**Wall-mount fibre distribution box: product brief**

**Who and why**
- Installers end building fibre cables in it, and users plug patch cords into it.
- Users must reach their cords without reaching the splices.

**Capacity**
- 32 ST ports fitted at delivery, with room to grow to at least 40, each spliced inside the box.

**Size and mass**
- Closed, with everything that sticks out: at most 640 wide, 350 high and 120 mm from the wall.
- At most 8 kg without cables and cords, so that one person can hang it.

**Use**
- Doors open and ports are exchanged without tools.
- Doors stay attached and open to at least 170°, clear of the work.
- Cables and cords arrive from above or below. Cords come with their plugs on.

**Loads**
- 100 N pull on the building cables, none of it reaching a splice.
- 50 N pull on any patch cord.
- 50 N tug on a closed door.

**Must fit**
- ST plugs to IEC 61754-2. From ferrule tip to boot end, pigtails measure 45 mm and cords up to 55 mm.
- ST adapters with 3/8-24 UNF thread.
- The common six-port plate format: 130 x 29 mm, two 6.4 mm latch holes 118 mm apart.
- Splice sleeves 2.4 x 40 mm.
- Three building cables, 7 mm across, minimum bend radius 70 mm.
- Pigtails (2.4 mm), cords (2.8 mm) and bare fibres, minimum bend radius 30 mm.

**Environment**
- Dry indoor wall, some dust, IP20.

**Volume, cost and maker**
- 2,000 a year. A middle-priced product: cost matters, but so does quick work on site.
- Made by a sheet-metal shop. No dedicated tool for a piece used once per box, and no welded seams that need grinding.

**Design reasoning**

**1. What sizes the box**

Plugs and bends take more room than ports. An adapter's ferrules meet 0.9 mm in front of the divider's patch face. A pigtail therefore reaches 45 - 0.9 = 44 mm into the splice side, and a cord up to 56 mm into the patch side. Each then needs a bend, which I lay at 31 mm radius.

The loads are 100 N on the cable bundle, 50 N on a port and 50 N on a door. I add a hard twist of 0.8 N m on any knob.

**2. Ports face sideways**

A panel facing the user would need 56 + 31 mm in front and 44 + 31 mm behind, 162 mm in all. Even if the last 8 mm of each boot bends, that is 146 mm, against a limit of 120.

So two dividers stand at right angles to the wall, with the splice bay between them and a patch bay outside each. Plugs then use width:
- Half the splice bay is 59 (half the tray holder) + 44 + 31 = 134 mm. The dividers stand at 135.
- A patch bay is 146 mm wide inside. Cord and bend take 87, which leaves 59 for the bundle and a hand.

Four plates in one column would be 520 mm high. Each divider instead carries two columns of two, one behind the other at 33 mm pitch. That gives eight windows and 48 port places. Six plates are fitted, and two blank plates close the spare windows.

The two splice trays are stacked. Side by side they would add 118 mm and make the box 683 mm wide.

**3. Enclosure**

The body is one folded pan of 1.2 mm DC01, 565 x 322 x 90. Its sheet parts, with dividers and doors, weigh about 5.5 kg (0.59 m² x 9.4 kg/m²). In 1.5 mm sheet they would weigh 6.9 kg and take the box to about 8.6 kg, over the limit.

The building cables set the height. Over the trays they arch at 71 mm radius, 7 mm apart, so the outermost reaches 71 + 14 + 3.5 = 89 mm above the ends of the jackets. The top wall is 95 mm above them. A pan 302 mm high would have 75 mm there and leave the three cables at most 57 to 71 mm of radius.

Corner tabs 15 mm wide lie inside the side walls and are spot welded, so no seam needs grinding. The dividers drop over half-sheared pegs in the back and are spot welded too.

Five embosses hold the back 4 mm off the wall. The tapped M4 collars and screw tips reach up to 2.6 mm behind it and need that room. Four embosses take the wall screws; the top middle one is for hanging and levelling.

**4. Three doors that get out of the way**

Lift-off covers lose because they don't stay attached. The side doors hinge on the outer walls. A centre door hinged at its side would swing 259 mm across a patch bay, so it hinges at the bottom and hangs.

Knuckles are curled from the sheet around 3 mm stainless pins, which lie outside the walls. Their 3.5 mm bore keeps 0.34 mm of play after powder. The side doors open to about 214°, where the knob meets the wall. The centre door stops at about 194° on two rubber bumpers, which keep its knob off the wall.

**5. Door latch**

A magnet that resists a 50 N tug must be beaten by the same 50 N at each opening. A quarter-turn knob avoids that. Its cam hooks 6 mm past the edge of a slot in the divider, or past a lip on the top wall for the centre door.

A spring presses the knob on the door: 4.0 N/mm x 4.9 mm = about 20 N. Grommets standing 1 mm proud push back on the shut door, so it doesn't rattle. The cam's lead-ins rise 1.2 mm and take up that squeeze.

**6. Cable entries**

Eight EPDM grommets serve the top and bottom of every bay. Six sit in notches open to the front and are slit to their front edge, so cords are laid in with plugs on. The two under the centre door sit in closed windows, because the sill there carries the hinge.

**7. Strain relief**

The cables are tied to the upright of a 2.5 mm steel bracket, held by two M4 screws in slots. The slots let it move to suit the bundle. The pull acts 40 mm beside the screws, which are 14 mm apart: 100 x 40 / 14 = 286 N on each, along the slots. Only friction resists that. With two rubbing faces at 0.15, each screw needs 286 / 0.3 = 950 N. I ask for 1.2 kN, or roughly 1 N m of tightening.

**8. Plates**

A cord pull bends the plate between its two latches. Beside a middle port the moment is 1,440 N mm on a section 21 x 2 mm, so 103 MPa. DC01 yields from 140 MPa. A 1.5 mm plate would see 183 MPa.

Push-pull latches free a plate by hand. It moves 45 mm sideways, until its 44 mm of pigtail plugs clear the window, and then comes forward.

**9. Splice trays**

Each tray of 0.8 mm 5052 has two rubber holders of 12 grooves, so the box takes 48 sleeves. Each has its own snap-on cover and can be spliced and closed on the bench. The rear tray is held by two spacers and the front one by two screws on those spacers, so the rear one stays fast when the front one is off.

**10. Making**

- Body, dividers, tray holder, trays and covers: turret punched and folded, with the body's knuckles curled. This suits their embosses, collars and clinch holes without dedicated tools.
- Doors, bracket and blank plates: laser cut. The doors are then curled and folded, and the bracket is bent once.
- Adapter plates, 12,000 a year: progressive die, with at least 7 mm between holes.
- Knobs and cams, 6,000 each: injection moulded, with draft and cored hubs.
- Grommets (16,000) and splice holders (8,000): pressed in rubber.
- Pins: cut wire, pinched flat after fitting. Latch springs: coiled stainless wire.
- Finish: powder on enclosure and plates, with the body's threads masked; zinc on holder and bracket; anodising on trays and covers.
- Bought: adapters, nuts, caps, pigtails, splice sleeves, push latches, snap rivets, posts, spacers, screws, washers, bumpers, clip and ties.

**11. Assembly**

1. Spot weld corners and dividers, then powder coat.
2. Hang the centre door, then the side doors. Pinch the pins.
3. Fit knob, washer, spring, cam and screw to each door. Stick on the bumpers.
4. Fit grommets, tray holder with its posts, bracket and clip.
5. Rivet in the blank plates. Load the adapter plates and latch them in, rear ones first. Cap the 18 ports that get no cord.
6. On site: screw to the wall, tie the cables, splice and close the trays, fix them, and plug in.

**12. Check against the brief**

- Size: met. 574 of 640 mm wide over the knuckles, 332 of 350 high over the doors, 108 of 120 deep from wall to knob.
- Mass: met, about 7.2 of 8 kg, 5.5 of it the enclosure.
- Ports: met, 32 fitted and 48 places for the 40 asked.
- Fits: met. Plates have the common format, ports of 9.7 mm take the 9.5 mm adapter thread, and rubber grooves hold the 2.4 mm sleeves.
- Users kept from splices: met, by dividers and separate doors. No door has a lock, so this relies on users leaving the centre one shut. The buyer must say if it needs a key.
- Doors: met. They stay attached and open to 194° or more against 170°, without tools.
- Exchanging ports without tools: to be tested. The latches need none, but the left pigtails are tied in a bundle. To bring a left plate right out, either unplug its pigtails from the centre bay or cut the tie, which takes a tool; a reusable tie must replace it. A rear plate is blocked by the plugs of the one in front, which comes out first.
- Entry from above or below, plugs on: met for cords. Building cables are drawn from below only; their bends from above must still be laid out.
- Cable bend of 70 mm: met as laid out. All three cables have 71 mm in the arch over the trays and in every other bend.
- Fibre bend of 30 mm: not shown yet. As laid out, cords and pigtails have 31 mm, if the last 8 mm of each boot bends with them, which must be tried on the bought plugs; a fibre from a tray's innermost groove has 30.3.
- 100 N on the cables: to be tested, for bracket slip, for cables sliding in their ties and for the collars, whose wall is only 0.6 mm.
- 50 N on a cord: the plate holds at 103 of 140 MPa. The nearer latch takes up to 43 N and is to be tested.
- 50 N on a door: not fully shown. Tugged at its top edge, the centre door loads its lip with 53 N, or 66 of 140 MPa if half its width works. The grommets' push adds to that and must be measured.
- 0.8 N m on a knob: met. Each of its two stop keys bears 75 N on 2.5 mm², or 30 MPa; PA6-GF30 takes about 100.
- IP20: met. No gap exceeds about 6 mm, against 12.5 for IP20. There is no gasket, so fine dust gets in.
- Maker's limits: met. Pieces used once per box need no dedicated tool, and no seam is ground.
- Cost: not costed. Price the parts and time the work on site before release.

Also to be tested: the snap force of the tray covers, and the knob's torque against the squeezed grommets. The latch has no detent; friction keeps its setting.

design.py (build123d, millimetres) builds the pieces and their assembly, and ends with product, the parts list, where each made piece names the folder of its shop programs. Its other words: bodies: what moves as one, the first standing still; joins: how the copies of a body hold; joints: a tree, each at 0 in the pose drawn; after: joints that move first; holds_by: the pair that keeps a setting, or hand, or load; flexible: thin and springy; stops: copies that meet at the end of a range; springs: their two ends; cables: drawn only; order: each copy with the way it comes from, and how far; show: about six seconds of the product at work; stands: false if it is held, hung or bolted down; mounted: what a wall, door or bench holds; set: formed after fitting; comes_out: pulls right out; in_place: wound, tied or threaded where it sits; carries: the load of its use; yearly: how many are made in a year; spec: the ratings, loads, sizes and flows of such a product; turn: leaves its place by turning; tools: tool points with their payload. Part 1 of 2:

FILE: design.py
"""Wall-mount fibre distribution box: a splice bay between two patch bays, each behind its own door."""
from math import asin, atan2, ceil, cos, degrees, hypot, radians, sin, sqrt, tan

from build123d import *


# Enclosure. In the box's own frame x is to the right, y up and z out of the wall.
W, H, D = 565, 322, 90
T, R, COAT = 1.2, 1.2, 0.08  # sheet, inside radius and powder
BEND = T + R
TAB, TAB_GAP, TAB_Z = 15, 0.15, (5, D - 8)  # tabs of body and dividers, wide enough for a spot weld and its electrode
RELIEF = 1.5
SPAN = H - 2 * BEND  # length of the side walls and their hinges
TAB_X = W / 2 - T - TAB_GAP  # outer face of the corner tabs
WALL_X = TAB_X - BEND
LIP_W, LIP_H, CORNER = 78, 14, 3
FOOT_D, FOOT_H, FOOT_HOLE = 18, 4, 5.5
FEET = [(i * 258, j * 99) for i in (-1, 1) for j in (-1, 1)]
EMBOSSES = FEET + [(0, FEET[-1][1])]  # by the middle one the box is hung and levelled
M4, COLLAR_H = 4, 1.3  # tapped collars on the wall side
PAIR_X, PAIR_Y, PAIR_PITCH = (49.5, 194), 140, 14  # a place for the cable bracket at each entry
PAIRS = [(i * x, j * PAIR_Y + k * PAIR_PITCH / 2) for x in PAIR_X for i in (-1, 1) for j in (-1, 1) for k in (-1, 1)]

# Hinges and doors
PIN_D, PIN_CHAMFER, CURL_R, CURL, KNUCKLE_GAP = 3, 0.5, 1.75, 290, 0.7  # the pin runs free in all the coated knuckles
PINCH_L, PINCH_W, PINCH_T = 2.5, 4.5, 1.7  # its ends are pinched flat once it is in
NOTCH = 3.6  # from the pin's axis to the sheet's edge between knuckles
DOOR_CLEAR = 0.6  # a shut door stands off the body at its hinge, so that it can't bind
AXIS_X, AXIS_Y, AXIS_Z = W / 2 + CURL_R, H / 2 + CURL_R, D + DOOR_CLEAR - CURL_R
CENTRE_W, DOOR_GAP, DOOR_LAP, DOOR_FLANGE = 259, 2, 5, 13
SIDE_W, SIDE_H = AXIS_X - CENTRE_W / 2 - DOOR_GAP, H + 2 * DOOR_LAP
CENTRE_H = AXIS_Y + H / 2 + DOOR_LAP
SILL_W = CENTRE_W + DOOR_GAP
SIDE_SPAN, CENTRE_SPAN = SPAN - KNUCKLE_GAP, CENTRE_W - 2 * PINCH_L  # over the end knuckles
SIDE_PITCH, CENTRE_PITCH = SPAN / 12, CENTRE_W / 11
SIDE_KNUCKLES = [(5.5 - 2 * i) * SIDE_PITCH for i in range(6)], SIDE_PITCH - KNUCKLE_GAP
WALL_KNUCKLES = [-y for y in SIDE_KNUCKLES[0]], SIDE_KNUCKLES[1]
SILL_KNUCKLES = [(2 * i - 4) * CENTRE_PITCH for i in range(5)], CENTRE_PITCH - KNUCKLE_GAP
CENTRE_KNUCKLES = [(2 * i - 5) * CENTRE_PITCH for i in range(6)], CENTRE_PITCH - KNUCKLE_GAP
BUMPER_D, BUMPER_TIP, BUMPER_H, BUMPER_X, BUMPER_Y = 20, 16.8, 12, CENTRE_H - 14, 40  # a dropped centre door meets the wall with these
OPEN = {"left": 92, "right": 130, "centre": 180}

# Grommets
ENTRY_W, ENTRY_L, ENTRY_R = 28, 58, 5
MOUTH_W = 26.6  # a notch narrows at its mouth and keeps the grommet in
GROMMET_RIM, GROMMET_LIP, MEMBRANE_T, SLIT = 5, 2, 1, 1
STAR_L, STAR_Y = 21, (ENTRY_W - ENTRY_L) / 2  # crossed slits, at the centre of the round end
MEMBRANE_W, MEMBRANE_L, SLIT_MOUTH = 22, 53, 4  # thin from end to end and slit to the front, so that cords are laid in
SQUEEZE = 1  # the grommets stand proud, and press a latched door against its cam
ENTRY_X, ENTRY_Z, SILL_ENTRY_Z = (89.5, 234), D + DOOR_CLEAR + SQUEEZE - GROMMET_RIM - ENTRY_L / 2, 49
NOTCHES = [(i * x, j, ENTRY_Z) for x in ENTRY_X for i in (-1, 1) for j in (-1, 1) if j > 0 or x > CENTRE_W / 2]
WINDOWS = [(i * ENTRY_X[0], -1, SILL_ENTRY_Z) for i in (-1, 1)]  # closed in front, to carry the centre hinge

# Dividers and adapter plates: 118 mm plate format, holes for 3/8-24 UNF ST adapters
DIVIDER_X, FLANGE_W, FLANGE_L = 135, 13, H - 14
HEEL_W = 15  # rear flange, with room for the electrode that spot welds it to the back
PEG_D, PEG_H, PEG_HOLE, PEG_OFF, PEG_Y = 4, 0.7, 4.3, 9, 130  # half shears in the back locate it
PEGS = [(i * (DIVIDER_X + PEG_OFF), j * PEG_Y) for i in (-1, 1) for j in (-1, 1)]
DIVIDER_L = H - 2 * (T + TAB_GAP)
PLATE_L, PLATE_W, PLATE_T, PLATE_R = 130, 29, 2, 2
PLATE_Y, ROW_Z = 67, (26, 59)
WINDOW_L, WINDOW_W = 104, 25
LATCH_CENTRES, PUSH_HOLE, PLUNGER_TRAVEL, PLATE_TRAVEL = 118, 6.4, 5, 45
GRIP = PLATE_T + T + 4 * COAT  # plate and divider, each coated on both faces
LEG_L, LEG_SLIT, BARB, STEM_D, NOSE_D = 7, 1.5, 0.5, 2.5, 3.4  # inside a push latch
LATCH_HOLE = PUSH_HOLE + 2 * COAT  # holes have their standard sizes once coated
PORT_D, PORT_FLATS, PORT_PITCH, PORTS, FITTED = 9.7 + 2 * COAT, 7.8 + 2 * COAT, 17.3, 6, 32
PORT_Y = [((PORTS - 1) / 2 - i) * PORT_PITCH for i in range(PORTS)]

# ST interface, IEC 61754-2
ST_L, BARREL_D, BARREL_L, ST_COLLAR, ST_THREAD, ST_PITCH = 28.4, 6.9, 9.5, 3.8, 9.525, 25.4 / 24
ST_PIN_D, ST_PIN_SPAN, ST_PIN_BACK, FERRULE_D, BAYONET = 1.4, 8.3, 5.2, 2.5, 60
ST_MIDDLE = ST_L / 2 - BARREL_L - ST_COLLAR  # where the ferrules meet, from the collar's face
ST_FLATS, ST_NUT_AF, ST_NUT_H = 7.6, 11, 3
PLUG_FROM, PLUG_TO, PLUG_TRAVEL, BOOT_L, LONG_BOOT_L = 5.2, 18, 18, 27, 37
CAP_D, CAP_L = 11.5, 16
CAP_GRIP, CAP_MOUTH = 6.5, 8.7

# Quarter-turn door latch
CATCH_Z, CATCH_SLOT, LATCH_BACK = D - 7.5, (37, 5.5), 14
JOURNAL_D, DOOR_HOLE, KEY_W, KEY_R, SECTOR_R, TURN = 8, 8.6, 2, 6.4, 7, 90
KNOB_D, KNOB_T, WING_T, WING_H = 16, 2.5, 3, 10
DRIVE, DRIVE_L, DRIVE_PLAY, PILOT_D = 5.8, 3, 0.2, 2.4
BOSS_D, BOSS_H = 10, 4.4  # seat of the latch screw
CAM_W, CAM_WALL, CAM_T, CAM_REACH, DRAFT = 16, 2.2, 3.2, 20, 1
LEAD_IN = (4, 1.2)
HOOK_Z = T + D + DOOR_CLEAR - CATCH_Z + COAT  # from the door's outer face to the cam's finger, which bears on the coated catch
WASHER_T, SPRING_WIRE, SPRING_D, SPRING_COILS, SPRING_FREE = 1.6, 1, 10.6, 2.5, 11.5
SPRING_L = HOOK_Z - T - WASHER_T
SIDE_LATCH, CENTRE_LATCH = AXIS_X - DIVIDER_X - LATCH_BACK, AXIS_Y + H / 2 - LIP_H - LATCH_BACK

# Splice trays, about the middle of their two posts
TRAY_Y, TRAY_T, TRAY_R = -18.5, 0.8, 0.8
COVER_W, COVER_ENDS, COVER_SKIRT, SKIRT_Y = 112, (-100, 98), 12, (-95, 83)
TRAYS, TRAY_W, TRAY_ENDS, TRAY_H, TRAY_LIP = 2, 109, (-98.5, 96.5), 13, 6
PAD_D, PAD_H = 6, 1.2  # embosses under a tray leave room for its ties
PADS = [(i * 40, j * 70) for i in (-1, 1) for j in (-1, 1)]
PIP_D, PIP_H = 2.4, 1.1  # a pip in each skirt of a cover snaps into its tray
END_TAB_W, END_RELIEF, SHOULDER_Y, EAR_X, EAR_Y = 36, 3, 87, 50, 105
TIE_HOLE_D, TIE_PITCH = 3.4, 6.5
TIE_HOLES = [(i * (x - k * TIE_PITCH), y) for x, y in ((46, 99), (43, 91)) for k in range(4) for i in (-1, 1)]
COVER_HOLES = [(i * 6, 0) for i in (-1, 1)] + [(i * 50.5, j * 24) for i in (-1, 1) for j in (-1, 1)]
POSTS, DIMPLE_D, DIMPLE_H, M4_CLEAR = [(0, -12.5), (0, 12.5)], 14, 1.2, 4.5
POST_D, POST_L, POST_CLEAR = 7.1, 14, 8.5  # posts and spacers end just short of the dimples, so that each cover presses its tray down
SPACER_AF, SPACER_STUD, SPACER_TAP = 7, 6, 8
HOLDER_W, HOLDER_L, HOLDER_H = 118, 176, 31
HOLDER_SCREWS, HEAD_CLEAR = [(0, -45), (0, 45)], 9
COLLARS = PAIRS + [(x, y + TRAY_Y) for x, y in HOLDER_SCREWS]
COMB_X, COMB_L, COMB_H, COMB_PEG_Y, GROOVES, GROOVE_PITCH = 25.5, 24, 6, 8, 12, 3.3
SEAT_D, SEAT_Z, THROAT, FLARE = 2.3, 3.7, 2, (2.7, 0.8)  # a groove for 2.4 sleeves: round seat, lips and lead-in
SLEEVE_D, SLEEVE_L = 2.4, 40

# Cable bracket and clip
BRACKET_L, BRACKET_W, BRACKET_H, BRACKET_T, BRACKET_X = 43, 28, 38, 2.5, 82
SLOT_L, SLOT_W, SLOT_X = 20, M4_CLEAR, -30.5
TIE_SLOT, TIE_SLOT_Z, TIE_SLOT_Y = (13, 3), 20, -5
TIE_LOOP = BRACKET_T + 14.5, BRACKET_H - TIE_SLOT_Z - TIE_SLOT[1] / 2
CLIP_L, CLIP_W, CLIP_H, CLIP_T, CLIP_HOLE, CLIP_AT = 44, 18, 18, 2, (-35, 4), (117, -17)

# Bends of the fibres
CORD_R, CABLE_R = 31, 71  # pigtails and patch cords; building cables
BOOT_FLEX = 8

UP, DOWN = (Align.CENTER, Align.CENTER, Align.MIN), (Align.CENTER, Align.CENTER, Align.MAX)
FLIP = Rot(180, 0, 0)


def bent(*points, t=T, r=R):
    """Section of a bent sheet. The points run anticlockwise along its outer face."""
    with BuildSketch() as section:
        with BuildLine():
            FilletPolyline(*points, radius=r + t)
            offset(amount=t, side=Side.LEFT)
        make_face()
    return section.sketch


def turned(*points):
    """A round piece from its (radius, z) outline."""
    with BuildPart() as piece:
        with BuildSketch(Plane.XZ):
            Polygon(*points, align=None)
        revolve()
    return piece.part


def emboss(d, h, t):
    """Raises a flat-topped cone from a sheet that lies between z = 0 and t of the current locations."""
    with Locations((0, 0, t)):
        Cone(d / 2 + h, d / 2, h, align=UP)
    Cone(d / 2 + h, d / 2, h, align=UP, mode=Mode.SUBTRACT)


def entry(width, length, r):
    """Round at the rear, where it is centred on the crossed slits, and square in front."""
    with BuildSketch() as outline:
        with Locations((0, STAR_Y - width / 2 + length / 2)):
            SlotOverall(length, width, rotation=90)
            RectangleRounded(width, length / 2, r, align=(Align.CENTER, Align.MIN))
    return outline.sketch


def knuckles(places, length):
    """Tongues that leave a sheet's edge at x = NOTCH and curl round a pin along y."""
    with BuildPart() as row:
        with BuildSketch(Plane.YZ):
            with Locations(*[(y, T / 2) for y in places]):
                Rectangle(length, T)
        revolve(axis=Axis((0, 0, T + CURL_R), (0, 1, 0)), revolution_arc=CURL)
        with Locations(*[(NOTCH / 2, y) for y in places]):
            Box(NOTCH, length, T, align=UP)
    return row.part


def make_body():
    with BuildPart() as body:
        with BuildSketch(Plane.XZ):  # back and side walls
            add(bent((-W / 2, AXIS_Z - NOTCH), (-W / 2, 0), (W / 2, 0), (W / 2, AXIS_Z - NOTCH)))
        extrude(amount=SPAN / 2, both=True)
        with BuildSketch(Plane.YZ):  # top and bottom walls
            add(bent((-H / 2, D), (-H / 2, 0), (H / 2, 0), (H / 2, D)))
        extrude(amount=WALL_X, both=True)
        with BuildSketch(Plane.XY.offset(TAB_Z[0])):  # corner tabs fold in just clear of the side walls, and are spot welded to them
            with PolarLocations(0, 2):
                add(bent((TAB_X, H / 2 - TAB), (TAB_X, H / 2), (-TAB_X, H / 2), (-TAB_X, H / 2 - TAB)))
        extrude(amount=TAB_Z[1] - TAB_Z[0])
        with Locations((0, -H / 2, AXIS_Z - NOTCH)):  # room for the centre door's knuckles
            Box(SILL_W, 2 * T, D, align=UP, mode=Mode.SUBTRACT)
        for side in (-1, 1):  # knuckles curl outward, so that the doors swing back to the building's wall
            add(Plane((side * (W / 2 - T), 0, AXIS_Z), (0, 0, -1), (side, 0, 0)) * knuckles(*WALL_KNUCKLES))
        add(Plane((0, T - H / 2, AXIS_Z), (0, 0, -1), (0, -1, 0)) * knuckles(*SILL_KNUCKLES))
        with Locations((0, H / 2, CATCH_Z - R - RELIEF)):  # catch lip of the centre door
            Box(LIP_W + 2 * RELIEF, 2 * T, D, align=UP, mode=Mode.SUBTRACT)
        with BuildSketch(Plane.YZ):
            add(bent((H / 2, CATCH_Z - R - RELIEF), (H / 2, CATCH_Z + T), (H / 2 - LIP_H, CATCH_Z + T)))
        extrude(amount=LIP_W / 2, both=True)
        fillet([e for e in body.edges(Select.LAST).filter_by(Axis.Z) if abs(e.center().Y - H / 2 + LIP_H) < 0.01], CORNER)
        for side in (-1, 1):  # cable entries
            with BuildSketch(Plane.XZ.offset(-side * H / 2)):
                with Locations(*[(x, z) for x, wall, z in NOTCHES + WINDOWS if wall == side]):
                    add(entry(ENTRY_W, ENTRY_L, ENTRY_R))
                with Locations(*[(x, D) for x, wall, z in NOTCHES if wall == side]):
                    Rectangle(MOUTH_W, ENTRY_L)
            extrude(amount=side * T, mode=Mode.SUBTRACT)
        with Locations(*[Pos(x, y, T) * FLIP for x, y in EMBOSSES]):  # these stand the box off the wall
            emboss(FOOT_D, FOOT_H, T)
            Cylinder(FOOT_HOLE / 2, FOOT_H + T, align=UP, mode=Mode.SUBTRACT)
        with Locations(*COLLARS):
            Cylinder((M4 + T) / 2, COLLAR_H, align=DOWN)
            Cylinder(M4 / 2, 4 * T, mode=Mode.SUBTRACT)
        with Locations(*PEGS):
            Cylinder(PEG_D / 2, T + PEG_H, align=UP)
            Cylinder(PEG_D / 2, PEG_H, align=UP, mode=Mode.SUBTRACT)
    return body.part


def make_divider():
    """x is the depth from the wall; front flange and tabs point to the splice bay, the rear flange to the patch bay."""
    half = DIVIDER_L / 2
    with BuildPart() as divider:
        with BuildSketch(Plane.XZ):
            add(bent((T, 0), (D, 0), (D, FLANGE_W)))
        extrude(amount=FLANGE_L / 2, both=True)
        fillet(divider.edges().filter_by(Axis.X).group_by(Axis.Z)[-1], CORNER)
        with Locations((T, 0)):
            Box(BEND, FLANGE_L, 2 * T, align=(Align.MIN, Align.CENTER, Align.MIN), mode=Mode.SUBTRACT)
        with BuildSketch(Plane.XZ):
            add(bent((TAB, T), (T, T), (T, -HEEL_W)))
        extrude(amount=FLANGE_L / 2, both=True)
        with BuildSketch(Plane.YZ.offset(TAB_Z[0])):
            add(bent((-half, TAB), (-half, 0), (half, 0), (half, TAB)))
        extrude(amount=TAB_Z[1] - TAB_Z[0])
        with BuildSketch():
            with Locations(*[(z, j * PLATE_Y) for z in ROW_Z for j in (-1, 1)]):
                Rectangle(WINDOW_W, WINDOW_L)
                with GridLocations(0, LATCH_CENTRES, 1, 2):
                    Circle(LATCH_HOLE / 2)
            with Locations((CATCH_Z - CATCH_SLOT[1] / 2, 0)):
                Rectangle(CATCH_SLOT[1], CATCH_SLOT[0])
        extrude(amount=T, mode=Mode.SUBTRACT)
        with BuildSketch(Plane.YZ.offset(T)):
            with Locations((PEG_Y, -PEG_OFF), (-PEG_Y, -PEG_OFF)):
                Circle(PEG_HOLE / 2)
        extrude(amount=T, mode=Mode.SUBTRACT)
    return divider.part


def latch_hole():
    """The knob's bearing, with two sectors whose ends stop its keys."""
    with BuildSketch() as hole:
        with PolarLocations(0, 2), Locations((-KEY_W / 2, -KEY_W / 2)):
            Rectangle(2 * SECTOR_R, 2 * SECTOR_R, align=Align.MIN)
        Circle(SECTOR_R, mode=Mode.INTERSECT)
        Circle(DOOR_HOLE / 2)
    return hole.sketch


def make_side_door():
    """x runs from the hinge to the free edge, z from the outer face inward."""
    with BuildPart() as door:
        with BuildSketch(Plane.YZ.offset(NOTCH)):
            add(bent((-SIDE_H / 2, DOOR_FLANGE), (-SIDE_H / 2, 0), (SIDE_H / 2, 0), (SIDE_H / 2, DOOR_FLANGE)))
        extrude(amount=SIDE_W - NOTCH)
        fillet(door.edges().filter_by(Axis.Y).group_by(Axis.Z)[-1], CORNER)
        add(knuckles(*SIDE_KNUCKLES))
        extrude(Pos(SIDE_LATCH, 0) * latch_hole(), T, mode=Mode.SUBTRACT)
    return door.part


def make_centre_door():
    with BuildPart() as door:
        with BuildSketch(Plane.XZ):
            add(bent((NOTCH, 0), (CENTRE_H, 0), (CENTRE_H, DOOR_FLANGE)))  # top flange
        extrude(amount=CENTRE_W / 2, both=True)
        fillet(door.edges().filter_by(Axis.X).group_by(Axis.Z)[-1], CORNER)
        add(knuckles(*CENTRE_KNUCKLES))
        with Locations((0, CENTRE_W / 2), (0, -CENTRE_W / 2)):  # the end knuckles leave room for the pin's ends
            Box(2 * NOTCH, 2 * PINCH_L, 4 * NOTCH, mode=Mode.SUBTRACT)
        extrude(Pos(CENTRE_LATCH, 0) * latch_hole(), T, mode=Mode.SUBTRACT)
    return door.part


def make_pin(span):
    with BuildPart() as pin:
        Cylinder(PIN_D / 2, span)
        with BuildSketch(Plane.XY.offset(span / 2)):
            SlotOverall(PINCH_W, PINCH_T, rotation=90)
        mirror(extrude(amount=PINCH_L), Plane.XY)
    return pin.part


def make_latch_knob():
    """z = 0 bears on the door's outer face."""
    with BuildPart() as knob:
        with BuildSketch():
            Circle(KNOB_D / 2)
        extrude(amount=-KNOB_T, taper=2 * DRAFT)
        with BuildSketch(Plane.XY.offset(-KNOB_T)):
            SlotOverall(KNOB_D - 2, WING_T, rotation=90)
        extrude(amount=-WING_H, taper=DRAFT)
        fillet(knob.edges().group_by(Axis.Z)[0], 0.8)
        fillet(knob.faces().filter_by(Plane.XY).sort_by(Axis.Z)[1].inner_wires()[0].edges(), 0.7)
        with BuildSketch():
            Circle(JOURNAL_D / 2)
        extrude(amount=HOOK_Z + DRIVE_L, taper=DRAFT / 2)
        with BuildSketch():  # stop keys
            Rectangle(KNOB_D, KEY_W)
            Circle(KEY_R, mode=Mode.INTERSECT)
        extrude(amount=T)
        with BuildSketch(Plane.XY.offset(HOOK_Z)):  # square drive
            Circle(JOURNAL_D)
            Rectangle(DRIVE, DRIVE, mode=Mode.SUBTRACT)
        extrude(amount=DRIVE_L, mode=Mode.SUBTRACT)
        with BuildSketch(Plane.XY.offset(HOOK_Z + DRIVE_L)):
            Circle(PILOT_D / 2)
        extrude(amount=1 - HOOK_Z - DRIVE_L, taper=0.6 * DRAFT, mode=Mode.SUBTRACT)
    return knob.part


def make_latch_cam():
    """z = 0 is the face of the finger that hooks behind the catch."""
    hub = SPRING_L - 0.5
    with BuildPart() as cam:
        with BuildSketch():
            with Locations(((CAM_REACH - CAM_W / 2) / 2, 0)):
                RectangleRounded(CAM_REACH + CAM_W / 2, CAM_W, 1.5)
        extrude(amount=CAM_T, taper=DRAFT)
        with BuildSketch():
            RectangleRounded(CAM_W, CAM_W, 1.5)
        extrude(amount=-hub, taper=DRAFT)
        with BuildSketch():
            RectangleRounded(CAM_W - 2 * CAM_WALL, CAM_W - 2 * CAM_WALL, 1)
        extrude(amount=-hub, taper=-DRAFT, mode=Mode.SUBTRACT)  # pocket for the spring
        fillet(cam.edges(Select.LAST).group_by(Axis.Z)[-1], 0.6)
        with BuildSketch(Plane.YZ.offset(CAM_W / 2 + 1)):  # lead-ins draw the door shut
            Polygon((CAM_W / 2 - LEAD_IN[0], 0), (CAM_W / 2, 0), (CAM_W / 2, LEAD_IN[1]), align=None)
            mirror(about=Plane.YZ)
        extrude(amount=CAM_REACH, mode=Mode.SUBTRACT)
        with Locations((0, 0, CAM_T)):
            Cone(BOSS_D / 2, BOSS_D / 2 - 0.5, BOSS_H - CAM_T, align=UP)
        Box(DRIVE + DRIVE_PLAY, DRIVE + DRIVE_PLAY, DRIVE_L, align=UP, mode=Mode.SUBTRACT)
        Hole(1.6)
    return cam.part


def make_grommet():
    """y points to the door and z into the box."""
    half, front = T / 2 + GROMMET_LIP, ENTRY_L / 2 + GROMMET_RIM
    with BuildPart() as grommet:
        extrude(entry(ENTRY_W + 2 * GROMMET_RIM, ENTRY_L + 2 * GROMMET_RIM, 1.5), half, both=True)
        with BuildSketch():  # groove for the wall
            Rectangle(2 * ENTRY_W, 2 * ENTRY_L)
            add(entry(ENTRY_W, ENTRY_L, ENTRY_R), mode=Mode.SUBTRACT)
        extrude(amount=T / 2, both=True, mode=Mode.SUBTRACT)
        with BuildSketch(Plane.XY.offset(-half)):  # a pocket from outside leaves the membrane
            add(entry(MEMBRANE_W, MEMBRANE_L, 2))
        extrude(amount=2 * half - MEMBRANE_T, mode=Mode.SUBTRACT)
        with BuildSketch():
            with Locations((0, STAR_Y)):
                for angle in (30, 90, 150):
                    Rectangle(STAR_L, SLIT, rotation=angle)
                Rectangle(SLIT, front - STAR_Y, align=(Align.CENTER, Align.MIN))
            with Locations((0, front)):
                RegularPolygon(SLIT_MOUTH / 2, 4)
        extrude(amount=half, both=True, mode=Mode.SUBTRACT)
    return grommet.part


def make_blank_plate():
    with BuildPart() as blank:
        with BuildSketch():
            RectangleRounded(PLATE_W, PLATE_L, PLATE_R)
            with GridLocations(0, LATCH_CENTRES, 1, 2):
                Circle(LATCH_HOLE / 2, mode=Mode.SUBTRACT)
        extrude(amount=PLATE_T)
    return blank.part


def make_adapter_plate():
    with BuildPart() as plate:
        add(make_blank_plate())
        with BuildSketch():
            with GridLocations(0, PORT_PITCH, 1, PORTS):
                Circle(PORT_D / 2)
            Rectangle(PORT_FLATS, PLATE_L, mode=Mode.INTERSECT)
        extrude(amount=PLATE_T, mode=Mode.SUBTRACT)
    return plate.part

def make_tray_holder():
    with BuildPart() as holder:
        with BuildSketch(Plane.XZ):
            add(bent((-HOLDER_W / 2, HOLDER_H), (-HOLDER_W / 2, 0), (HOLDER_W / 2, 0), (HOLDER_W / 2, HOLDER_H)))
        extrude(amount=HOLDER_L / 2, both=True)
        fillet(holder.edges().filter_by(Axis.X).group_by(Axis.Z)[-1], CORNER)
        with Locations(*POSTS):
            Hole(POST_D / 2)
        with Locations(*HOLDER_SCREWS):
            Hole(M4_CLEAR / 2)
    return holder.part


def tray_floor(width, ends):
    """The flat of a tray or its cover, with two perforated ears, relieved for the end tabs."""
    edge = width / 2 - TRAY_T - TRAY_R
    with BuildSketch() as floor:
        Polygon((0, ends[0]), (edge, ends[0]), (edge, SHOULDER_Y), (EAR_X, SHOULDER_Y), (EAR_X, EAR_Y), (0, EAR_Y), align=None)
        mirror(about=Plane.YZ)
        with Locations((0, ends[0] + END_RELIEF - 10), (0, ends[1] - END_RELIEF + 10)):
            Rectangle(END_TAB_W + 2 * RELIEF, 20, mode=Mode.SUBTRACT)
        with Locations(*TIE_HOLES):
            Circle(TIE_HOLE_D / 2, mode=Mode.SUBTRACT)
    return floor.sketch


def tray_pan(width, ends, height, lip):
    x, lips = width / 2, [width / 2 - lip] if lip else []
    with BuildPart() as pan:
        extrude(tray_floor(width, ends), TRAY_T, dir=(0, 0, 1))
        with BuildSketch(Plane.XZ.offset(-SKIRT_Y[1])):
            add(bent(*[(-e, height) for e in lips], (-x, height), (-x, 0), (x, 0), (x, height), *[(e, height) for e in lips], t=TRAY_T, r=TRAY_R))
        extrude(amount=SKIRT_Y[1] - SKIRT_Y[0])
        with BuildSketch(Plane.YZ):
            add(bent((ends[0], height), (ends[0], 0), (ends[1], 0), (ends[1], height), t=TRAY_T, r=TRAY_R))
        extrude(amount=END_TAB_W / 2, both=True)
    return pan.part


def make_splice_tray():
    with BuildPart() as tray:
        add(tray_pan(TRAY_W, TRAY_ENDS, TRAY_H, TRAY_LIP))
        with Locations(*POSTS):
            Hole(POST_CLEAR / 2)
        with Locations(*HOLDER_SCREWS):
            Hole(HEAD_CLEAR / 2)
        with GridLocations(2 * COMB_X, 2 * COMB_PEG_Y, 2, 2):
            Hole(TIE_HOLE_D / 2)
        with Locations(Plane.YZ * Pos(0, TRAY_H / 2)):  # for the cover's pips
            Cylinder(TIE_HOLE_D / 2, TRAY_W, mode=Mode.SUBTRACT)
        with Locations(*[Pos(x, y, TRAY_T) * FLIP for x, y in PADS]):
            emboss(PAD_D, PAD_H, TRAY_T)
    return tray.part


def make_tray_cover():
    """z runs from the outer face toward the tray."""
    with BuildPart() as cover:
        add(tray_pan(COVER_W, COVER_ENDS, COVER_SKIRT, 0))
        with Locations(*POSTS):
            emboss(DIMPLE_D, DIMPLE_H, TRAY_T)
            Hole(M4_CLEAR / 2)
        with Locations(*[Pos(i * COVER_W / 2, 0, TRAY_T + TRAY_H / 2) * Rot(0, -i * 90, 0) for i in (-1, 1)]):
            emboss(PIP_D, PIP_H, TRAY_T)
        with Locations(*COVER_HOLES):
            Hole(TIE_HOLE_D / 2)
    return cover.part


def make_splice_holder():
    with BuildPart() as comb:
        Box(GROOVES * GROOVE_PITCH + 1.4, COMB_L, COMB_H, align=UP)
        with BuildSketch(Plane.XZ):
            with GridLocations(GROOVE_PITCH, 0, GROOVES, 1):
                with Locations((0, SEAT_Z)):
                    Circle(SEAT_D / 2)
                    Rectangle(THROAT, COMB_H, align=(Align.CENTER, Align.MIN))
                Polygon((-FLARE[0] / 2, COMB_H), (-THROAT / 2, COMB_H - FLARE[1]), (THROAT / 2, COMB_H - FLARE[1]), (FLARE[0] / 2, COMB_H), align=None)
        extrude(amount=COMB_L / 2, both=True, mode=Mode.SUBTRACT)
        with GridLocations(0, 2 * COMB_PEG_Y, 1, 2):  # pegs locate it in the tray's floor
            Cylinder(TIE_HOLE_D / 2, TRAY_T, align=DOWN)
    return comb.part


def make_cable_bracket():
    """x = 0 is the face of the upright that the cables are tied to."""
    with BuildPart() as bracket:
        with BuildSketch(Plane.XZ):
            add(bent((-BRACKET_L, 0), (0, 0), (0, BRACKET_H), t=BRACKET_T, r=BRACKET_T))
        extrude(amount=BRACKET_W / 2, both=True)
        fillet(bracket.edges().filter_by(Axis.Z).group_by(Axis.X)[0], CORNER)
        fillet(bracket.edges().filter_by(Axis.X).group_by(Axis.Z)[-1], CORNER / 2)
        with BuildSketch():
            with Locations((SLOT_X, 0)), GridLocations(0, PAIR_PITCH, 1, 2):
                SlotOverall(SLOT_L, SLOT_W)
        extrude(amount=BRACKET_T, mode=Mode.SUBTRACT)
        with Locations((0, TIE_SLOT_Y, TIE_SLOT_Z)):
            Box(2 * BRACKET_T, *TIE_SLOT, mode=Mode.SUBTRACT)
    return bracket.part


# Bought pieces
def make_st_adapter():
    """z = 0 is the collar's face on the plate."""
    with BuildPart() as adapter:
        Cylinder(ST_THREAD / 2, 2 * ST_MIDDLE + ST_COLLAR, align=UP)
        Box(ST_FLATS, ST_L, ST_L, mode=Mode.INTERSECT)
        Cylinder(5.4, ST_COLLAR, align=DOWN)
        with Locations((0, 0, ST_MIDDLE)):
            Cylinder(BARREL_D / 2, ST_L)
            with Locations((0, 0, ST_L / 2 - ST_PIN_BACK), (0, 0, ST_PIN_BACK - ST_L / 2)):
                Cylinder(ST_PIN_D / 2, ST_PIN_SPAN, rotation=(90, 0, 0))
            with Locations((0, 0, ST_L / 2), (0, 0, -ST_L / 2)):
                Cylinder(2.7, 15, mode=Mode.SUBTRACT)
                Box(BARREL_D, 1.3, 14, align=(Align.MIN, Align.CENTER, Align.CENTER), mode=Mode.SUBTRACT)  # key slots
            Cylinder(FERRULE_D / 2, ST_L, mode=Mode.SUBTRACT)  # bore of the split sleeve
    return adapter.part


def make_st_nut():
    with BuildPart() as nut:
        with BuildSketch():
            RegularPolygon(ST_NUT_AF / 2, 6, major_radius=False)
            Circle(ST_THREAD / 2, mode=Mode.SUBTRACT)
        extrude(amount=ST_NUT_H)
    return nut.part


def make_dust_cap():
    """z = 0 is the mouth. The wide bore clears the bayonet pins, the narrow one grips the barrel."""
    with BuildPart() as cap:
        Cylinder(CAP_D / 2, CAP_L, align=UP)
        fillet(cap.edges().group_by(Axis.Z)[-1], 4.5)
        Cylinder(CAP_MOUTH / 2, BARREL_L - ST_PIN_BACK + ST_PIN_D, align=UP, mode=Mode.SUBTRACT)
        Cylinder(CAP_GRIP / 2, CAP_L - 3, align=UP, mode=Mode.SUBTRACT)
    return cap.part


def make_bayonet_nut(grip_d):
    """z = 0 is the tip of the plug's ferrule."""
    bore, pin, slot = BARREL_D / 2 + 0.15, ST_L / 2 - ST_PIN_BACK, ST_PIN_D + 0.2
    with BuildPart() as nut:
        add(turned((2.6, PLUG_TO), (2.6, 14.5), (bore, 14.5), (bore, PLUG_FROM), (4.7, PLUG_FROM),
                   (4.7, 11), (grip_d / 2, 11.5), (grip_d / 2, PLUG_TO - 0.5), (grip_d / 2 - 0.5, PLUG_TO)))
        for angle in (90, 270):
            with BuildSketch(Plane.XZ.rotated((0, 0, angle - 12))):
                with Locations((4.2, pin)):
                    Rectangle(2, slot)
            revolve(revolution_arc=BAYONET + 12, mode=Mode.SUBTRACT)
            with Locations(Rot(0, 0, angle + BAYONET) * Pos(4.2, 0, pin + slot / 2)):
                Box(2, slot, pin, align=DOWN, mode=Mode.SUBTRACT)
    return nut.part


def make_plug(boot_d, boot_l, grooves):
    """Ferrule, keyed body and boot, with the spring inside them; z = 0 is the ferrule's tip."""
    end = PLUG_TO + boot_l
    with BuildPart() as plug:
        add(turned((0, 0), (FERRULE_D / 2, 0), (FERRULE_D / 2, 7), (2.6, 7), (2.6, PLUG_TO), (boot_d / 2, PLUG_TO), (boot_d / 2, PLUG_TO + boot_l / 3), (2.2, end), (0, end)))
        with Locations((2.5, 0, 8)):
            Box(1.6, 1.1, 3, align=UP)
        for i in range(grooves):
            add(Pos(0, 0, end - 4 - 3.5 * i) * make_ring(3.8 + 0.6 * i, boot_d, 1.2), mode=Mode.SUBTRACT)
    return plug.part


def make_push_sleeve(eye):
    """z = 0 is the plate's face; the legs flare behind the divider. With no eye for a plunger it is a snap rivet."""
    r, bore = PUSH_HOLE / 2 - 0.05, NOSE_D / 2
    with BuildPart() as sleeve:
        add(turned((eye / 2, 1.5), (4.7, 1.5), (4.7, 0), (r, 0), (r, -GRIP), (r + BARB, -GRIP - 0.3), (r + BARB, -GRIP - 1),
                   (2.6, -LEG_L), (bore, -LEG_L), (bore, 0), (eye / 2, 0)))
        with Locations((0, 0, -0.5)):
            for angle in (0, 90):
                Box(2 * PUSH_HOLE, LEG_SLIT, LEG_L, rotation=(0, 0, angle), align=DOWN, mode=Mode.SUBTRACT)
    return sleeve.part


def make_push_plunger():
    """Its nose keeps the legs spread. Pulled, it stops under the sleeve's head, clear of the legs, which then close."""
    stem, nose, z = STEM_D / 2, NOSE_D / 2, -PLUNGER_TRAVEL
    return turned((0, z - 1.5), (stem, z - 1.5), (nose, z - 0.5), (nose, z), (stem, z), (stem, 1.5), (4, 1.5), (3.6, 3.5), (4, 5.5), (5.2, 7), (5.2, 8), (0, 8.3))


def make_spacer():
    """z = 0 bears on the rear tray's cover."""
    with BuildPart() as spacer:
        with BuildSketch():
            RegularPolygon(SPACER_AF / 2, 6, major_radius=False, rotation=30)
        extrude(amount=POST_L)
        Cylinder(M4 / 2, SPACER_STUD, align=DOWN)
        with Locations((0, 0, POST_L)):
            Hole(M4 / 2, SPACER_TAP)
    return spacer.part


def make_cable_clip():
    with BuildPart() as clip:
        with BuildSketch(Plane.XZ):
            add(bent((-CLIP_L + 6, 0), (0, 0), (0, CLIP_H), (-CLIP_L, CLIP_H), t=CLIP_T, r=5))
        extrude(amount=CLIP_W / 2, both=True)
        with Locations((*CLIP_HOLE, CLIP_H)):
            Hole(2, CLIP_T)
    return clip.part


def make_tie(x, y, r, width):
    """A closed cable tie, x by y inside, with its head on the -x side."""
    with BuildPart() as tie:
        with BuildSketch():
            RectangleRounded(x + 2, y + 2, r + 1)
            RectangleRounded(x, y, r, mode=Mode.SUBTRACT)
        extrude(amount=width / 2, both=True)
        with Locations((-x / 2 - 0.5, 0)):
            Box(width + 1.5, width + 2, width + 1.5, align=(Align.MAX, Align.CENTER, Align.CENTER))
    return tie.part


def make_screw(d, length, head_d, head_h, drive, point=0.5):
    """z = 0 bears on the work; drive is the outline of the slot, cross or socket."""
    with BuildPart() as screw:
        add(turned((0, -length), (d / 2 - min(point, 0.4 * d), -length), (d / 2, point - length), (d / 2, 0), (head_d / 2, 0), (head_d / 2, head_h), (0, head_h)))
        fillet(screw.edges().filter_by(GeomType.CIRCLE).group_by(Axis.Z)[-1], 0.55 * head_h)
        extrude(Pos(0, 0, head_h) * drive, -head_h / 2, mode=Mode.SUBTRACT)
    return screw.part


def make_ring(bore, outside, height):
    return turned((bore / 2, 0), (outside / 2, 0), (outside / 2, height), (bore / 2, height))


# Where everything stands
BOX = Pos(0, 0, AXIS_Y + CENTRE_H) * Rot(90, 0, 0)
HINGES = {"left": BOX * Pos(-AXIS_X, 0, AXIS_Z) * FLIP, "right": BOX * Pos(AXIS_X, 0, AXIS_Z) * Rot(0, 180, 0),
          "centre": BOX * Pos(0, -AXIS_Y, AXIS_Z) * Rot(0, 0, 90) * FLIP}
DOORS = {n: at * Rot(0, OPEN[n], 0) * Pos(0, 0, -T - CURL_R) for n, at in HINGES.items()}
LATCHES = {n: at * Pos(CENTRE_LATCH if n == "centre" else SIDE_LATCH, 0, 0) for n, at in DOORS.items()}
PLATES = [(side, j * PLATE_Y, z) for side, z in ((-1, ROW_Z[0]), (-1, ROW_Z[1]), (1, ROW_Z[1])) for j in (1, -1)]
BLANKS = [(1, j * PLATE_Y, ROW_Z[0]) for j in (1, -1)]  # they close the spare windows
SOCKETS = [(side, y + dy, z) for side, y, z in PLATES for dy in PORT_Y][:FITTED]  # left rear, left front, right; each from the top
PIGTAIL_BOOTS = "cbcbcb" "bccbbb" "bbcccb" "cccbbc" "cbcbcb" "bc"  # black or cream
CORDS = {0: "grey", 1: "grey"} | {12 + i: "orange" if 2 <= i < 8 else "yellow" for i in range(12)}  # socket: patch cord
WHITE_BOOTS = (16, 18)
CAPPED = [i for i in range(len(SOCKETS)) if i not in CORDS]
TRAY_Z = [2 * T + PAD_H + i * (PAD_H + TRAY_H + TRAY_T) for i in range(TRAYS)]
COVER_Z = [z + TRAY_H + TRAY_T for z in TRAY_Z]
PER_TRAY = len(PLATES) // TRAYS * PORTS  # all the fibres of a plate lie in one tray
SPLICES = [(i // PER_TRAY, i % 2 * 2 - 1, i % PER_TRAY // 2) for i in range(FITTED)]  # tray, left or right holder, groove
TIE_Y = [TIE_SLOT_Y - PAIR_Y + j * 3.2 for j in (1, -1)]
BUNDLE = (-63.5, 17, 42)  # where the left pigtails are tied


def on_divider(side, y, z):
    """z points into the patch bay."""
    return BOX * Pos(side * DIVIDER_X, y, z) * Rot(0, side * 90, 0)


def latch_places(plates):
    return [on_divider(side, y + j * LATCH_CENTRES / 2, z) * Pos(0, 0, PLATE_T) for side, y, z in plates for j in (1, -1)]


def sleeve_at(tray, side, groove):
    return side * COMB_X + (groove + 1 - (GROOVES - 1) / 2) * GROOVE_PITCH, TRAY_Y, TRAY_Z[tray] + TRAY_T + SEAT_Z


def plug_at(socket, patch_side):
    return on_divider(*SOCKETS[socket]) * Pos(0, 0, ST_MIDDLE) * Rot(0 if patch_side else 180, 0, 0)


# Each ST plug: its place, its bayonet nut and its body
PLUGS = [(plug_at(i, False), "Pigtail nut", "Black pigtail plug" if b == "b" else "Cream pigtail plug") for i, b in enumerate(PIGTAIL_BOOTS)]
PLUGS += [(plug_at(i, True), "Black cord nut", "Long white plug" if i in WHITE_BOOTS else "Long black plug") if colour == "orange"
          else (plug_at(i, True), "Cord nut", "Cord plug") for i, colour in CORDS.items()]
PATCHED = range(len(SOCKETS), len(PLUGS))
PUSH_LATCHES = latch_places(PLATES)
COMBS = [BOX * Pos(i * COMB_X, TRAY_Y, z + TRAY_T) for z in TRAY_Z for i in (-1, 1)]

if __name__ == "__main__":
    divider, side_door, side_pin = make_divider(), make_side_door(), make_pin(SIDE_SPAN)
    knob, cam, grommet, plate, cap = make_latch_knob(), make_latch_cam(), make_grommet(), make_adapter_plate(), make_dust_cap()
    tray, cover, comb, adapter, nut = make_splice_tray(), make_tray_cover(), make_splice_holder(), make_st_adapter(), make_st_nut()
    bayonet, wide_bayonet, plug, long_plug = make_bayonet_nut(9.8), make_bayonet_nut(11.5), make_plug(7.2, BOOT_L, 0), make_plug(9, LONG_BOOT_L, 4)
    push_sleeve, plunger, sleeve = make_push_sleeve(STEM_D), make_push_plunger(), Cylinder(SLEEVE_D / 2, SLEEVE_L)
    washer, spring, post = make_ring(8.4, 16, WASHER_T), make_ring(SPRING_D - 2 * SPRING_WIRE, SPRING_D, SPRING_L), make_ring(M4, POST_D, POST_L)
    blank, rivet, spacer, bumper = make_blank_plate(), make_push_sleeve(0), make_spacer(), Cone(BUMPER_TIP / 2, BUMPER_D / 2, BUMPER_H, align=DOWN)
    socket, cross = RegularPolygon(1.25, 6, major_radius=False), Rectangle(3, 0.7) + Rectangle(0.7, 3)
    screw, short_screw, latch_screw = make_screw(M4, 6, 7.6, 2.2, socket), make_screw(M4, 5, 7.6, 2.2, socket), make_screw(2.9, 9.5, 5.5, 2.4, cross, 2.3)
    wall_screw = make_screw(4.8, 32, 9.1, 3, Rectangle(10, 1.2, rotation=50), 4)
    cable_tie, tray_tie = make_tie(*TIE_LOOP, 0.5, 4.6), make_tie(23.4, 8, 0.3, 2.5)
    assembly = Compound(children=[
        BOX * make_body(),  # Body-1
        *[on_divider(side, 0, 0) * Rot(0, 0, 90 + side * 90) * FLIP * divider for side in (-1, 1)],  # Divider
        *[DOORS[n] * side_door for n in ("left", "right")],  # Side door
        DOORS["centre"] * make_centre_door(),  # Centre door-1
        *[DOORS["centre"] * Pos(BUMPER_X, j * BUMPER_Y) * bumper for j in (-1, 1)],  # Door bumper
        *[HINGES[n] * Rot(90, 0, 0) * side_pin for n in ("left", "right")],  # Side pin
        HINGES["centre"] * Rot(90, 0, 0) * make_pin(CENTRE_SPAN),  # Centre pin-1
        *[at * knob for at in LATCHES.values()],  # Latch knob
        *[at * Pos(0, 0, T) * washer for at in LATCHES.values()],  # Latch washer
        *[at * Pos(0, 0, T + WASHER_T) * spring for at in LATCHES.values()],  # Latch spring
        *[at * Pos(0, 0, HOOK_Z) * cam for at in LATCHES.values()],  # Latch cam
        *[at * Pos(0, 0, HOOK_Z + BOSS_H) * latch_screw for at in LATCHES.values()],  # Latch screw
        *[BOX * Pos(x, wall * (H - T) / 2, z) * Rot(90, 90 - wall * 90, 0) * grommet for x, wall, z in NOTCHES + WINDOWS],  # Grommet
        *[on_divider(*at) * plate for at in PLATES],  # Adapter plate
        *[at * push_sleeve for at in PUSH_LATCHES],  # Push latch sleeve
        *[at * plunger for at in PUSH_LATCHES],  # Push latch plunger
        *[on_divider(*at) * blank for at in BLANKS],  # Blank plate
        *[at * rivet for at in latch_places(BLANKS)],  # Snap rivet
        *[on_divider(*at) * adapter for at in SOCKETS],  # ST adapter
        *[on_divider(*at) * Pos(0, 0, PLATE_T) * nut for at in SOCKETS],  # Adapter nut
        *[plug_at(i, True) * Pos(0, 0, ST_L / 2 - BARREL_L) * cap for i in CAPPED],  # Dust cap
        *[at * bayonet for at, kind, _ in PLUGS if kind == "Pigtail nut"],  # Pigtail nut
        *[at * bayonet for at, kind, _ in PLUGS if kind == "Cord nut"],  # Cord nut
        *[at * wide_bayonet for at, kind, _ in PLUGS if kind == "Black cord nut"],  # Black cord nut
        *[at * plug for at, _, kind in PLUGS if kind == "Black pigtail plug"],  # Black pigtail plug
        *[at * plug for at, _, kind in PLUGS if kind == "Cream pigtail plug"],  # Cream pigtail plug
        *[at * plug for at, _, kind in PLUGS if kind == "Cord plug"],  # Cord plug
        *[at * long_plug for at, _, kind in PLUGS if kind == "Long black plug"],  # Long black plug
        *[at * long_plug for at, _, kind in PLUGS if kind == "Long white plug"],  # Long white plug
        BOX * Pos(0, TRAY_Y, T) * make_tray_holder(),  # Tray holder-1
        *[BOX * Pos(x, y + TRAY_Y, T) * post for x, y in POSTS],  # Post
        *[BOX * Pos(x, y + TRAY_Y, 2 * T) * short_screw for x, y in HOLDER_SCREWS],  # Holder screw
        *[BOX * Pos(0, TRAY_Y, z) * tray for z in TRAY_Z],  # Splice tray
        *[at * comb for at in COMBS],  # Splice holder
        *[BOX * Pos(*sleeve_at(*splice)) * Rot(90, 0, 0) * sleeve for splice in SPLICES],  # Splice sleeve
        *[BOX * Pos(0, TRAY_Y, z) * Rot(0, 180, 0) * cover for z in COVER_Z],  # Tray cover
        *[BOX * Pos(x, y + TRAY_Y, COVER_Z[0] - DIMPLE_H) * spacer for x, y in POSTS],  # Spacer
        *[BOX * Pos(x, y + TRAY_Y, COVER_Z[1] - DIMPLE_H) * screw for x, y in POSTS],  # Cover screw
        BOX * Pos(BRACKET_X, -PAIR_Y, T) * make_cable_bracket(),  # Cable bracket-1
        *[BOX * Pos(PAIR_X[0], j * PAIR_PITCH / 2 - PAIR_Y, T + BRACKET_T) * screw for j in (1, -1)],  # Bracket screw
        BOX * Pos(*CLIP_AT, T) * make_cable_clip(),  # Cable clip-1
        *[BOX * Pos(BRACKET_X - BRACKET_T + TIE_LOOP[0] / 2, y, T + BRACKET_H - TIE_LOOP[1] / 2) * Rot(90, 0, 0) * cable_tie for y in TIE_Y],  # Cable tie
        *[BOX * Pos(0, TRAY_Y + TIE_HOLES[0][1], z + 4) * Rot(90, 90 + i * 90, 0) * Pos(11.6 - EAR_X, 0) * tray_tie for z in TRAY_Z for i in (-1, 1)],  # Tray tie
        BOX * Pos(CLIP_AT[0] + CLIP_HOLE[0], CLIP_AT[1] + CLIP_HOLE[1] + 6.5, T + CLIP_H + 4) * Rot(0, 90, 0) * make_tie(13, 12, 1.5, 2.5),  # Clip tie-1
        *[BOX * Pos(x, y, T - FOOT_H) * wall_screw for x, y in FEET],  # Wall screw
    ])


def point(at):
    return [round(v, 2) for v in at.position]


def way(at, x=0, y=0, z=1):
    return [round(v, 4) for v in (at * Pos(x, y, z)).position - at.position]


def names(piece, count, first=1):
    return [f"{piece}-{first + i}" for i in range(count)]

def cable(d, colour, *corners, r=CORD_R, plug="box", moving=1):
    """A cable from corner to corner of the box's frame, bent round each at r, or as wide as it has room. Its first corners move with its plug."""
    p = [(BOX * Pos(*q)).position for q in corners]
    runs = [(b - a).normalized() for a, b in zip(p, p[1:])]
    through = [(plug, p[0], runs[0])]
    for k, (a, b) in enumerate(zip(runs, runs[1:]), 1):
        turn, inward, room = radians(a.get_angle(b)), (b - a * a.dot(b)).normalized(), (p[k] - through[-1][1]).length
        radius, steps = min(r, room / tan(turn / 2)), ceil(degrees(turn) / 18)
        start = p[k] - a * radius * tan(turn / 2)
        arc = [(start + (a * sin(t) + inward * (1 - cos(t))) * radius, a * cos(t) + inward * sin(t)) for t in (turn * i / steps for i in range(steps + 1))]
        through += [(plug if k < moving else "box", at, run) for at, run in arc if (at - through[-1][1]).length > 0.1]
    through.append(("box", p[-1], runs[-1]))
    return {"d": d, "finish": CABLE_COLOURS[colour] + " plastic", "through": [[body, list(at), list(run)] for body, at, run in through]}


def strand(i, d):
    """Where the i-th cord lies in a round bundle."""
    r, angle = 0.56 * d * sqrt(i + 0.5), radians(137.5 * i)
    return r * cos(angle), r * sin(angle)


def out_of_boot(socket, patch_side, boot=BOOT_L):
    side, y, z = SOCKETS[socket]
    return side * (DIVIDER_X + ST_MIDDLE + (1 if patch_side else -1) * (PLUG_TO + boot - BOOT_FLEX)), y, z


def patch_cord(i, socket):
    (u, v), colour = strand(i, 2.8), CORDS[socket]
    boot, y, z = out_of_boot(socket, True, LONG_BOOT_L if colour == "orange" else BOOT_L)
    x, depth, below = u - ENTRY_X[1], ENTRY_Z + STAR_Y + v, u - H / 2
    lane = x + (8 if colour == "orange" else 0)
    slant = min(boot - lane - 18, y + H / 2 - 18)
    return cable(2.8, colour, (boot, y, z), (lane + slant, y, z), (lane, y - slant, depth), (x, below - 25, depth),
                 (u / 2 - 195, below - 39, v + 28), (-130, below - 54, v + 20), (130, below + u - 89, v + 12), (310, below + u - 93, v + 12), plug=f"cord {i + 1}", moving=3)


def pigtail_end(i):
    """Where a pigtail's jacket ends, behind a tray's right ear."""
    tray, side, groove = SPLICES[i]
    return 28.5 + 2.5 * groove, TRAY_Y + SKIRT_Y[1], TRAY_Z[tray] + 3.8 + 1.3 * side


def cable_end(i):
    """Where a building cable's jacket ends, behind a tray's left ear."""
    return -33.5 - 7 * i, TRAY_Y + SKIRT_Y[1], TRAY_Z[i % 2] + 4.5


def fibre(i):
    """From a pigtail through its splice sleeve to a building cable."""
    (tray, side, _), (x, _, z) = SPLICES[i], sleeve_at(*SPLICES[i])
    lane, turn = -side * (TRAY_W - TRAY_LIP) / 2, TRAY_Y - 48
    first, last = (pigtail_end(i), cable_end(1 if tray else 1 + side))[::side]
    points = [first, (x, TRAY_Y + SLEEVE_L / 2, z), (x, turn, z), ((x + lane) / 2, turn - abs(x - lane) / 2, z), (lane, turn, z), (lane, TRAY_Y, z), last]
    ways = [(0, 0, -1)] * 3 + [(-side, 0, 0)] + [(0, 0, 1)] * 3
    return {"d": 0.9, "finish": "white plastic", "through": [["box", point(BOX * Pos(*p)), w] for p, w in zip(points, ways)]}


def pigtail(i):
    (side, y, z), (u, v) = SOCKETS[i], strand(23 - 2 * (i % 12) - i // 12 if i < 24 else i - 24, 2.4)
    ear, _, depth = pigtail_end(i)
    if side < 0:
        x, level = BUNDLE[0] + u, BUNDLE[2] + v
        run = [(min(x, BUNDLE[0]), y, z), *[(x, BUNDLE[1], level)] * (y < 0), (x + max(0, y - 20) / 3, 113 - u, level)]
    else:
        x, sag = 63 + u, (25 if y > 0 else 40) + v  # the slack loop; the upper ones are tied to the clip
        low = min(u - 8, y - sqrt((2 * CORD_R) ** 2 - (z - sag) ** 2))  # the lowest three hang deeper, to keep their radius
        run = [(x, y, z), (x, low, sag), (x + 2 * CORD_R, low, sag), (x + 2 * CORD_R, 113 - u, 35 + v)]
    return cable(2.4, "orange", out_of_boot(i, False), *run, (ear, 125, depth), pigtail_end(i), plug=CARRIERS[i // PORTS])


def building_cable(i):
    (u, v), k = ((-3.5, -2), (3.5, -2), (0, 4))[i], i - 1
    x, z, (ear, end, depth) = ENTRY_X[0] + u - 0.4, SILL_ENTRY_Z + STAR_Y + v - 2.4, cable_end(i)
    top, below = end + CABLE_R + 7 * i, -H / 2 - 7 * k  # the arch over the trays, and the run under the box
    return cable(7, "orange", cable_end(i), (ear, top, depth), (130 + 7 * k, top, depth), (96 + 7 * k, CLIP_AT[1] - 28, 10),
                 (x, -PAIR_Y + 20, z), (x, below - 84, z), (-20, below - 81, 30), (-135, below - 61, 6), (-215, below - 33, 2), (-300, below - 21, 2), r=CABLE_R)


def bundle_tie(colour, at):
    r = 7.8
    return cable(2.2, colour, *[(at * Pos(x, 0, z)).position for x, z in ((-12, r), (r, r), (r, -r), (-r, -r), (-r, r))], r=r)


def plate_steps(n):
    """Plate n is loaded on the bench, then latched into its window."""
    at, ports = on_divider(*PLATES[n]), min(PORTS, len(SOCKETS) - n * PORTS)
    latches = [{"put": [f"Push latch sleeve-{k}", f"Push latch plunger-{k}"], "from": way(at), "travel": 15} for k in (2 * n + 1, 2 * n + 2)]
    return [{"group": f"plate {n + 1}", "steps": [
        {"put": [f"Adapter plate-{n + 1}"]}, {"put": names("ST adapter", ports, n * PORTS + 1), "from": way(at, z=-1), "travel": 20},
        {"put": names("Adapter nut", ports, n * PORTS + 1), "from": way(at), "travel": 18}, *latches]},
        {"put": [f"@plate {n + 1}"], "path": [way(at, z=25), [0, -D, 0]]}]


def tray_steps(n):
    """Tray n is spliced and closed on the bench. Spacers hold the rear one, so that it stays when the front one is unscrewed."""
    sleeves = [f"Splice sleeve-{k}" for k, splice in enumerate(SPLICES, 1) if splice[0] == n]
    return [{"group": f"tray {n + 1}", "steps": [
        {"put": [f"Splice tray-{n + 1}"]}, {"put": names("Splice holder", 2, 2 * n + 1), "from": OUT, "travel": 15},
        {"put": names("Tray tie", 2, 2 * n + 1), "in_place": "tied"}, {"put": sleeves, "from": OUT, "travel": 15},
        {"put": [f"Tray cover-{n + 1}"], "from": OUT, "travel": 15}]},
        {"put": [f"@tray {n + 1}"], "from": OUT, "travel": D}, {"put": names("Cover screw" if n else "Spacer", 2), "from": OUT, "travel": D}]


def latch_steps(k, at):
    return [{"put": [f"Latch knob-{k}"], "from": way(at, z=-1), "travel": 15},
            *[{"put": [f"{piece}-{k}"], "from": way(at), "travel": 15} for piece in ("Latch washer", "Latch spring", "Latch cam", "Latch screw")]]


def plug_names(n):
    return [f"{PLUGS[n][k]}-{sum(p[k] == PLUGS[n][k] for p in PLUGS[:n + 1])}" for k in (1, 2)]


def plate_copies(n):
    """Plate n and all that comes out with it."""
    ports = range(n * PORTS, min((n + 1) * PORTS, FITTED))
    return [f"Adapter plate-{n + 1}", *names("Push latch sleeve", 2, 2 * n + 1), *[f"Dust cap-{k}" for k, i in enumerate(CAPPED, 1) if i in ports],
            *[name for i in ports for name in (f"ST adapter-{i + 1}", f"Adapter nut-{i + 1}", *plug_names(i))]]


def door_range(n):
    """From where the door's free edge meets the body to where its knob, or the centre door's bumpers, meet the building's wall."""
    edge, out, proud = (AXIS_Y + H / 2, BUMPER_X + BUMPER_TIP / 2, BUMPER_H) if n == "centre" else (SIDE_W, SIDE_LATCH + KNOB_D / 2 - 1, KNOB_T + WING_H)
    back = CURL_R + T + proud
    return [-degrees(DOOR_CLEAR / edge) - OPEN[n], 180 + degrees(asin((AXIS_Z + FOOT_H) / hypot(out, back)) - atan2(back, out)) - OPEN[n]]


def made(folder, material, finish):
    return {"folder": folder, "material": material, "finish": finish}


CABLE_COLOURS = {"orange": "#e4650f", "yellow": "#cdb523", "grey": "#7d858c", "nylon": "#dcd8c8", "red": "#8f1a1a"}
GREY, OUT = "#c6c9c3 paint", [0, -1, 0]
PIGTAIL = {"bought": "multimode pigtail with ST plug, IEC 61754-2"}
PATCH_CORD = {"bought": "patch cord with ST plug, IEC 61754-2", "prop": True}
PUSH_LATCH = {"bought": "push-pull panel latch, 6.4 hole", "material": "PA6", "finish": "black plastic"}
NYLON_TIE = {"material": "PA6", "finish": "#dcd8c8 plastic", "flexible": True}
DOOR_COPIES = {"left": "Side door-1", "right": "Side door-2", "centre": "Centre door-1"}
CATCHES = {"left": "Divider-1", "right": "Divider-2", "centre": "Body-1"}
SWAPPED = PLATES.index((1, PLATE_Y, ROW_Z[1]))
CARRIERS = ["plate" if n == SWAPPED else "box" for n in range(len(PLATES))]

product = {
    "name": "Wall-mount fibre distribution box",
    "yearly": 2000,
    "pieces": {
        # The edges of body, dividers and doors are brushed before their coat, with no step of its own
        "Body": made("body", "steel DC01", GREY),
        "Divider": made("divider", "steel DC01", GREY),
        "Side door": made("side_door", "steel DC01", GREY),
        "Centre door": made("centre_door", "steel DC01", GREY),
        "Side pin": made("side_pin", "stainless steel 304", "stainless steel") | {"set": True},
        "Centre pin": made("centre_pin", "stainless steel 304", "stainless steel") | {"set": True},
        "Latch knob": made("latch_knob", "PA6-GF30", "#9aa0a8 plastic"),
        "Latch cam": made("latch_cam", "acetal (POM)", "black plastic"),
        "Latch spring": made("latch_spring", "stainless steel 304", "stainless steel"),
        "Grommet": made("grommet", "rubber EPDM", "black rubber"),
        "Adapter plate": made("adapter_plate", "steel DC01", "black paint"),
        "Blank plate": made("blank_plate", "steel DC01", "black paint"),
        "Tray holder": made("tray_holder", "steel DC01", "zinc steel"),
        "Splice tray": made("splice_tray", "aluminium 5052-H32", "#6b7180 anodised aluminium"),
        "Tray cover": made("tray_cover", "aluminium 5052-H32", "#6b7180 anodised aluminium"),
        "Splice holder": made("splice_holder", "rubber NBR", "black rubber"),
        "Cable bracket": made("cable_bracket", "steel DC01", "zinc steel"),
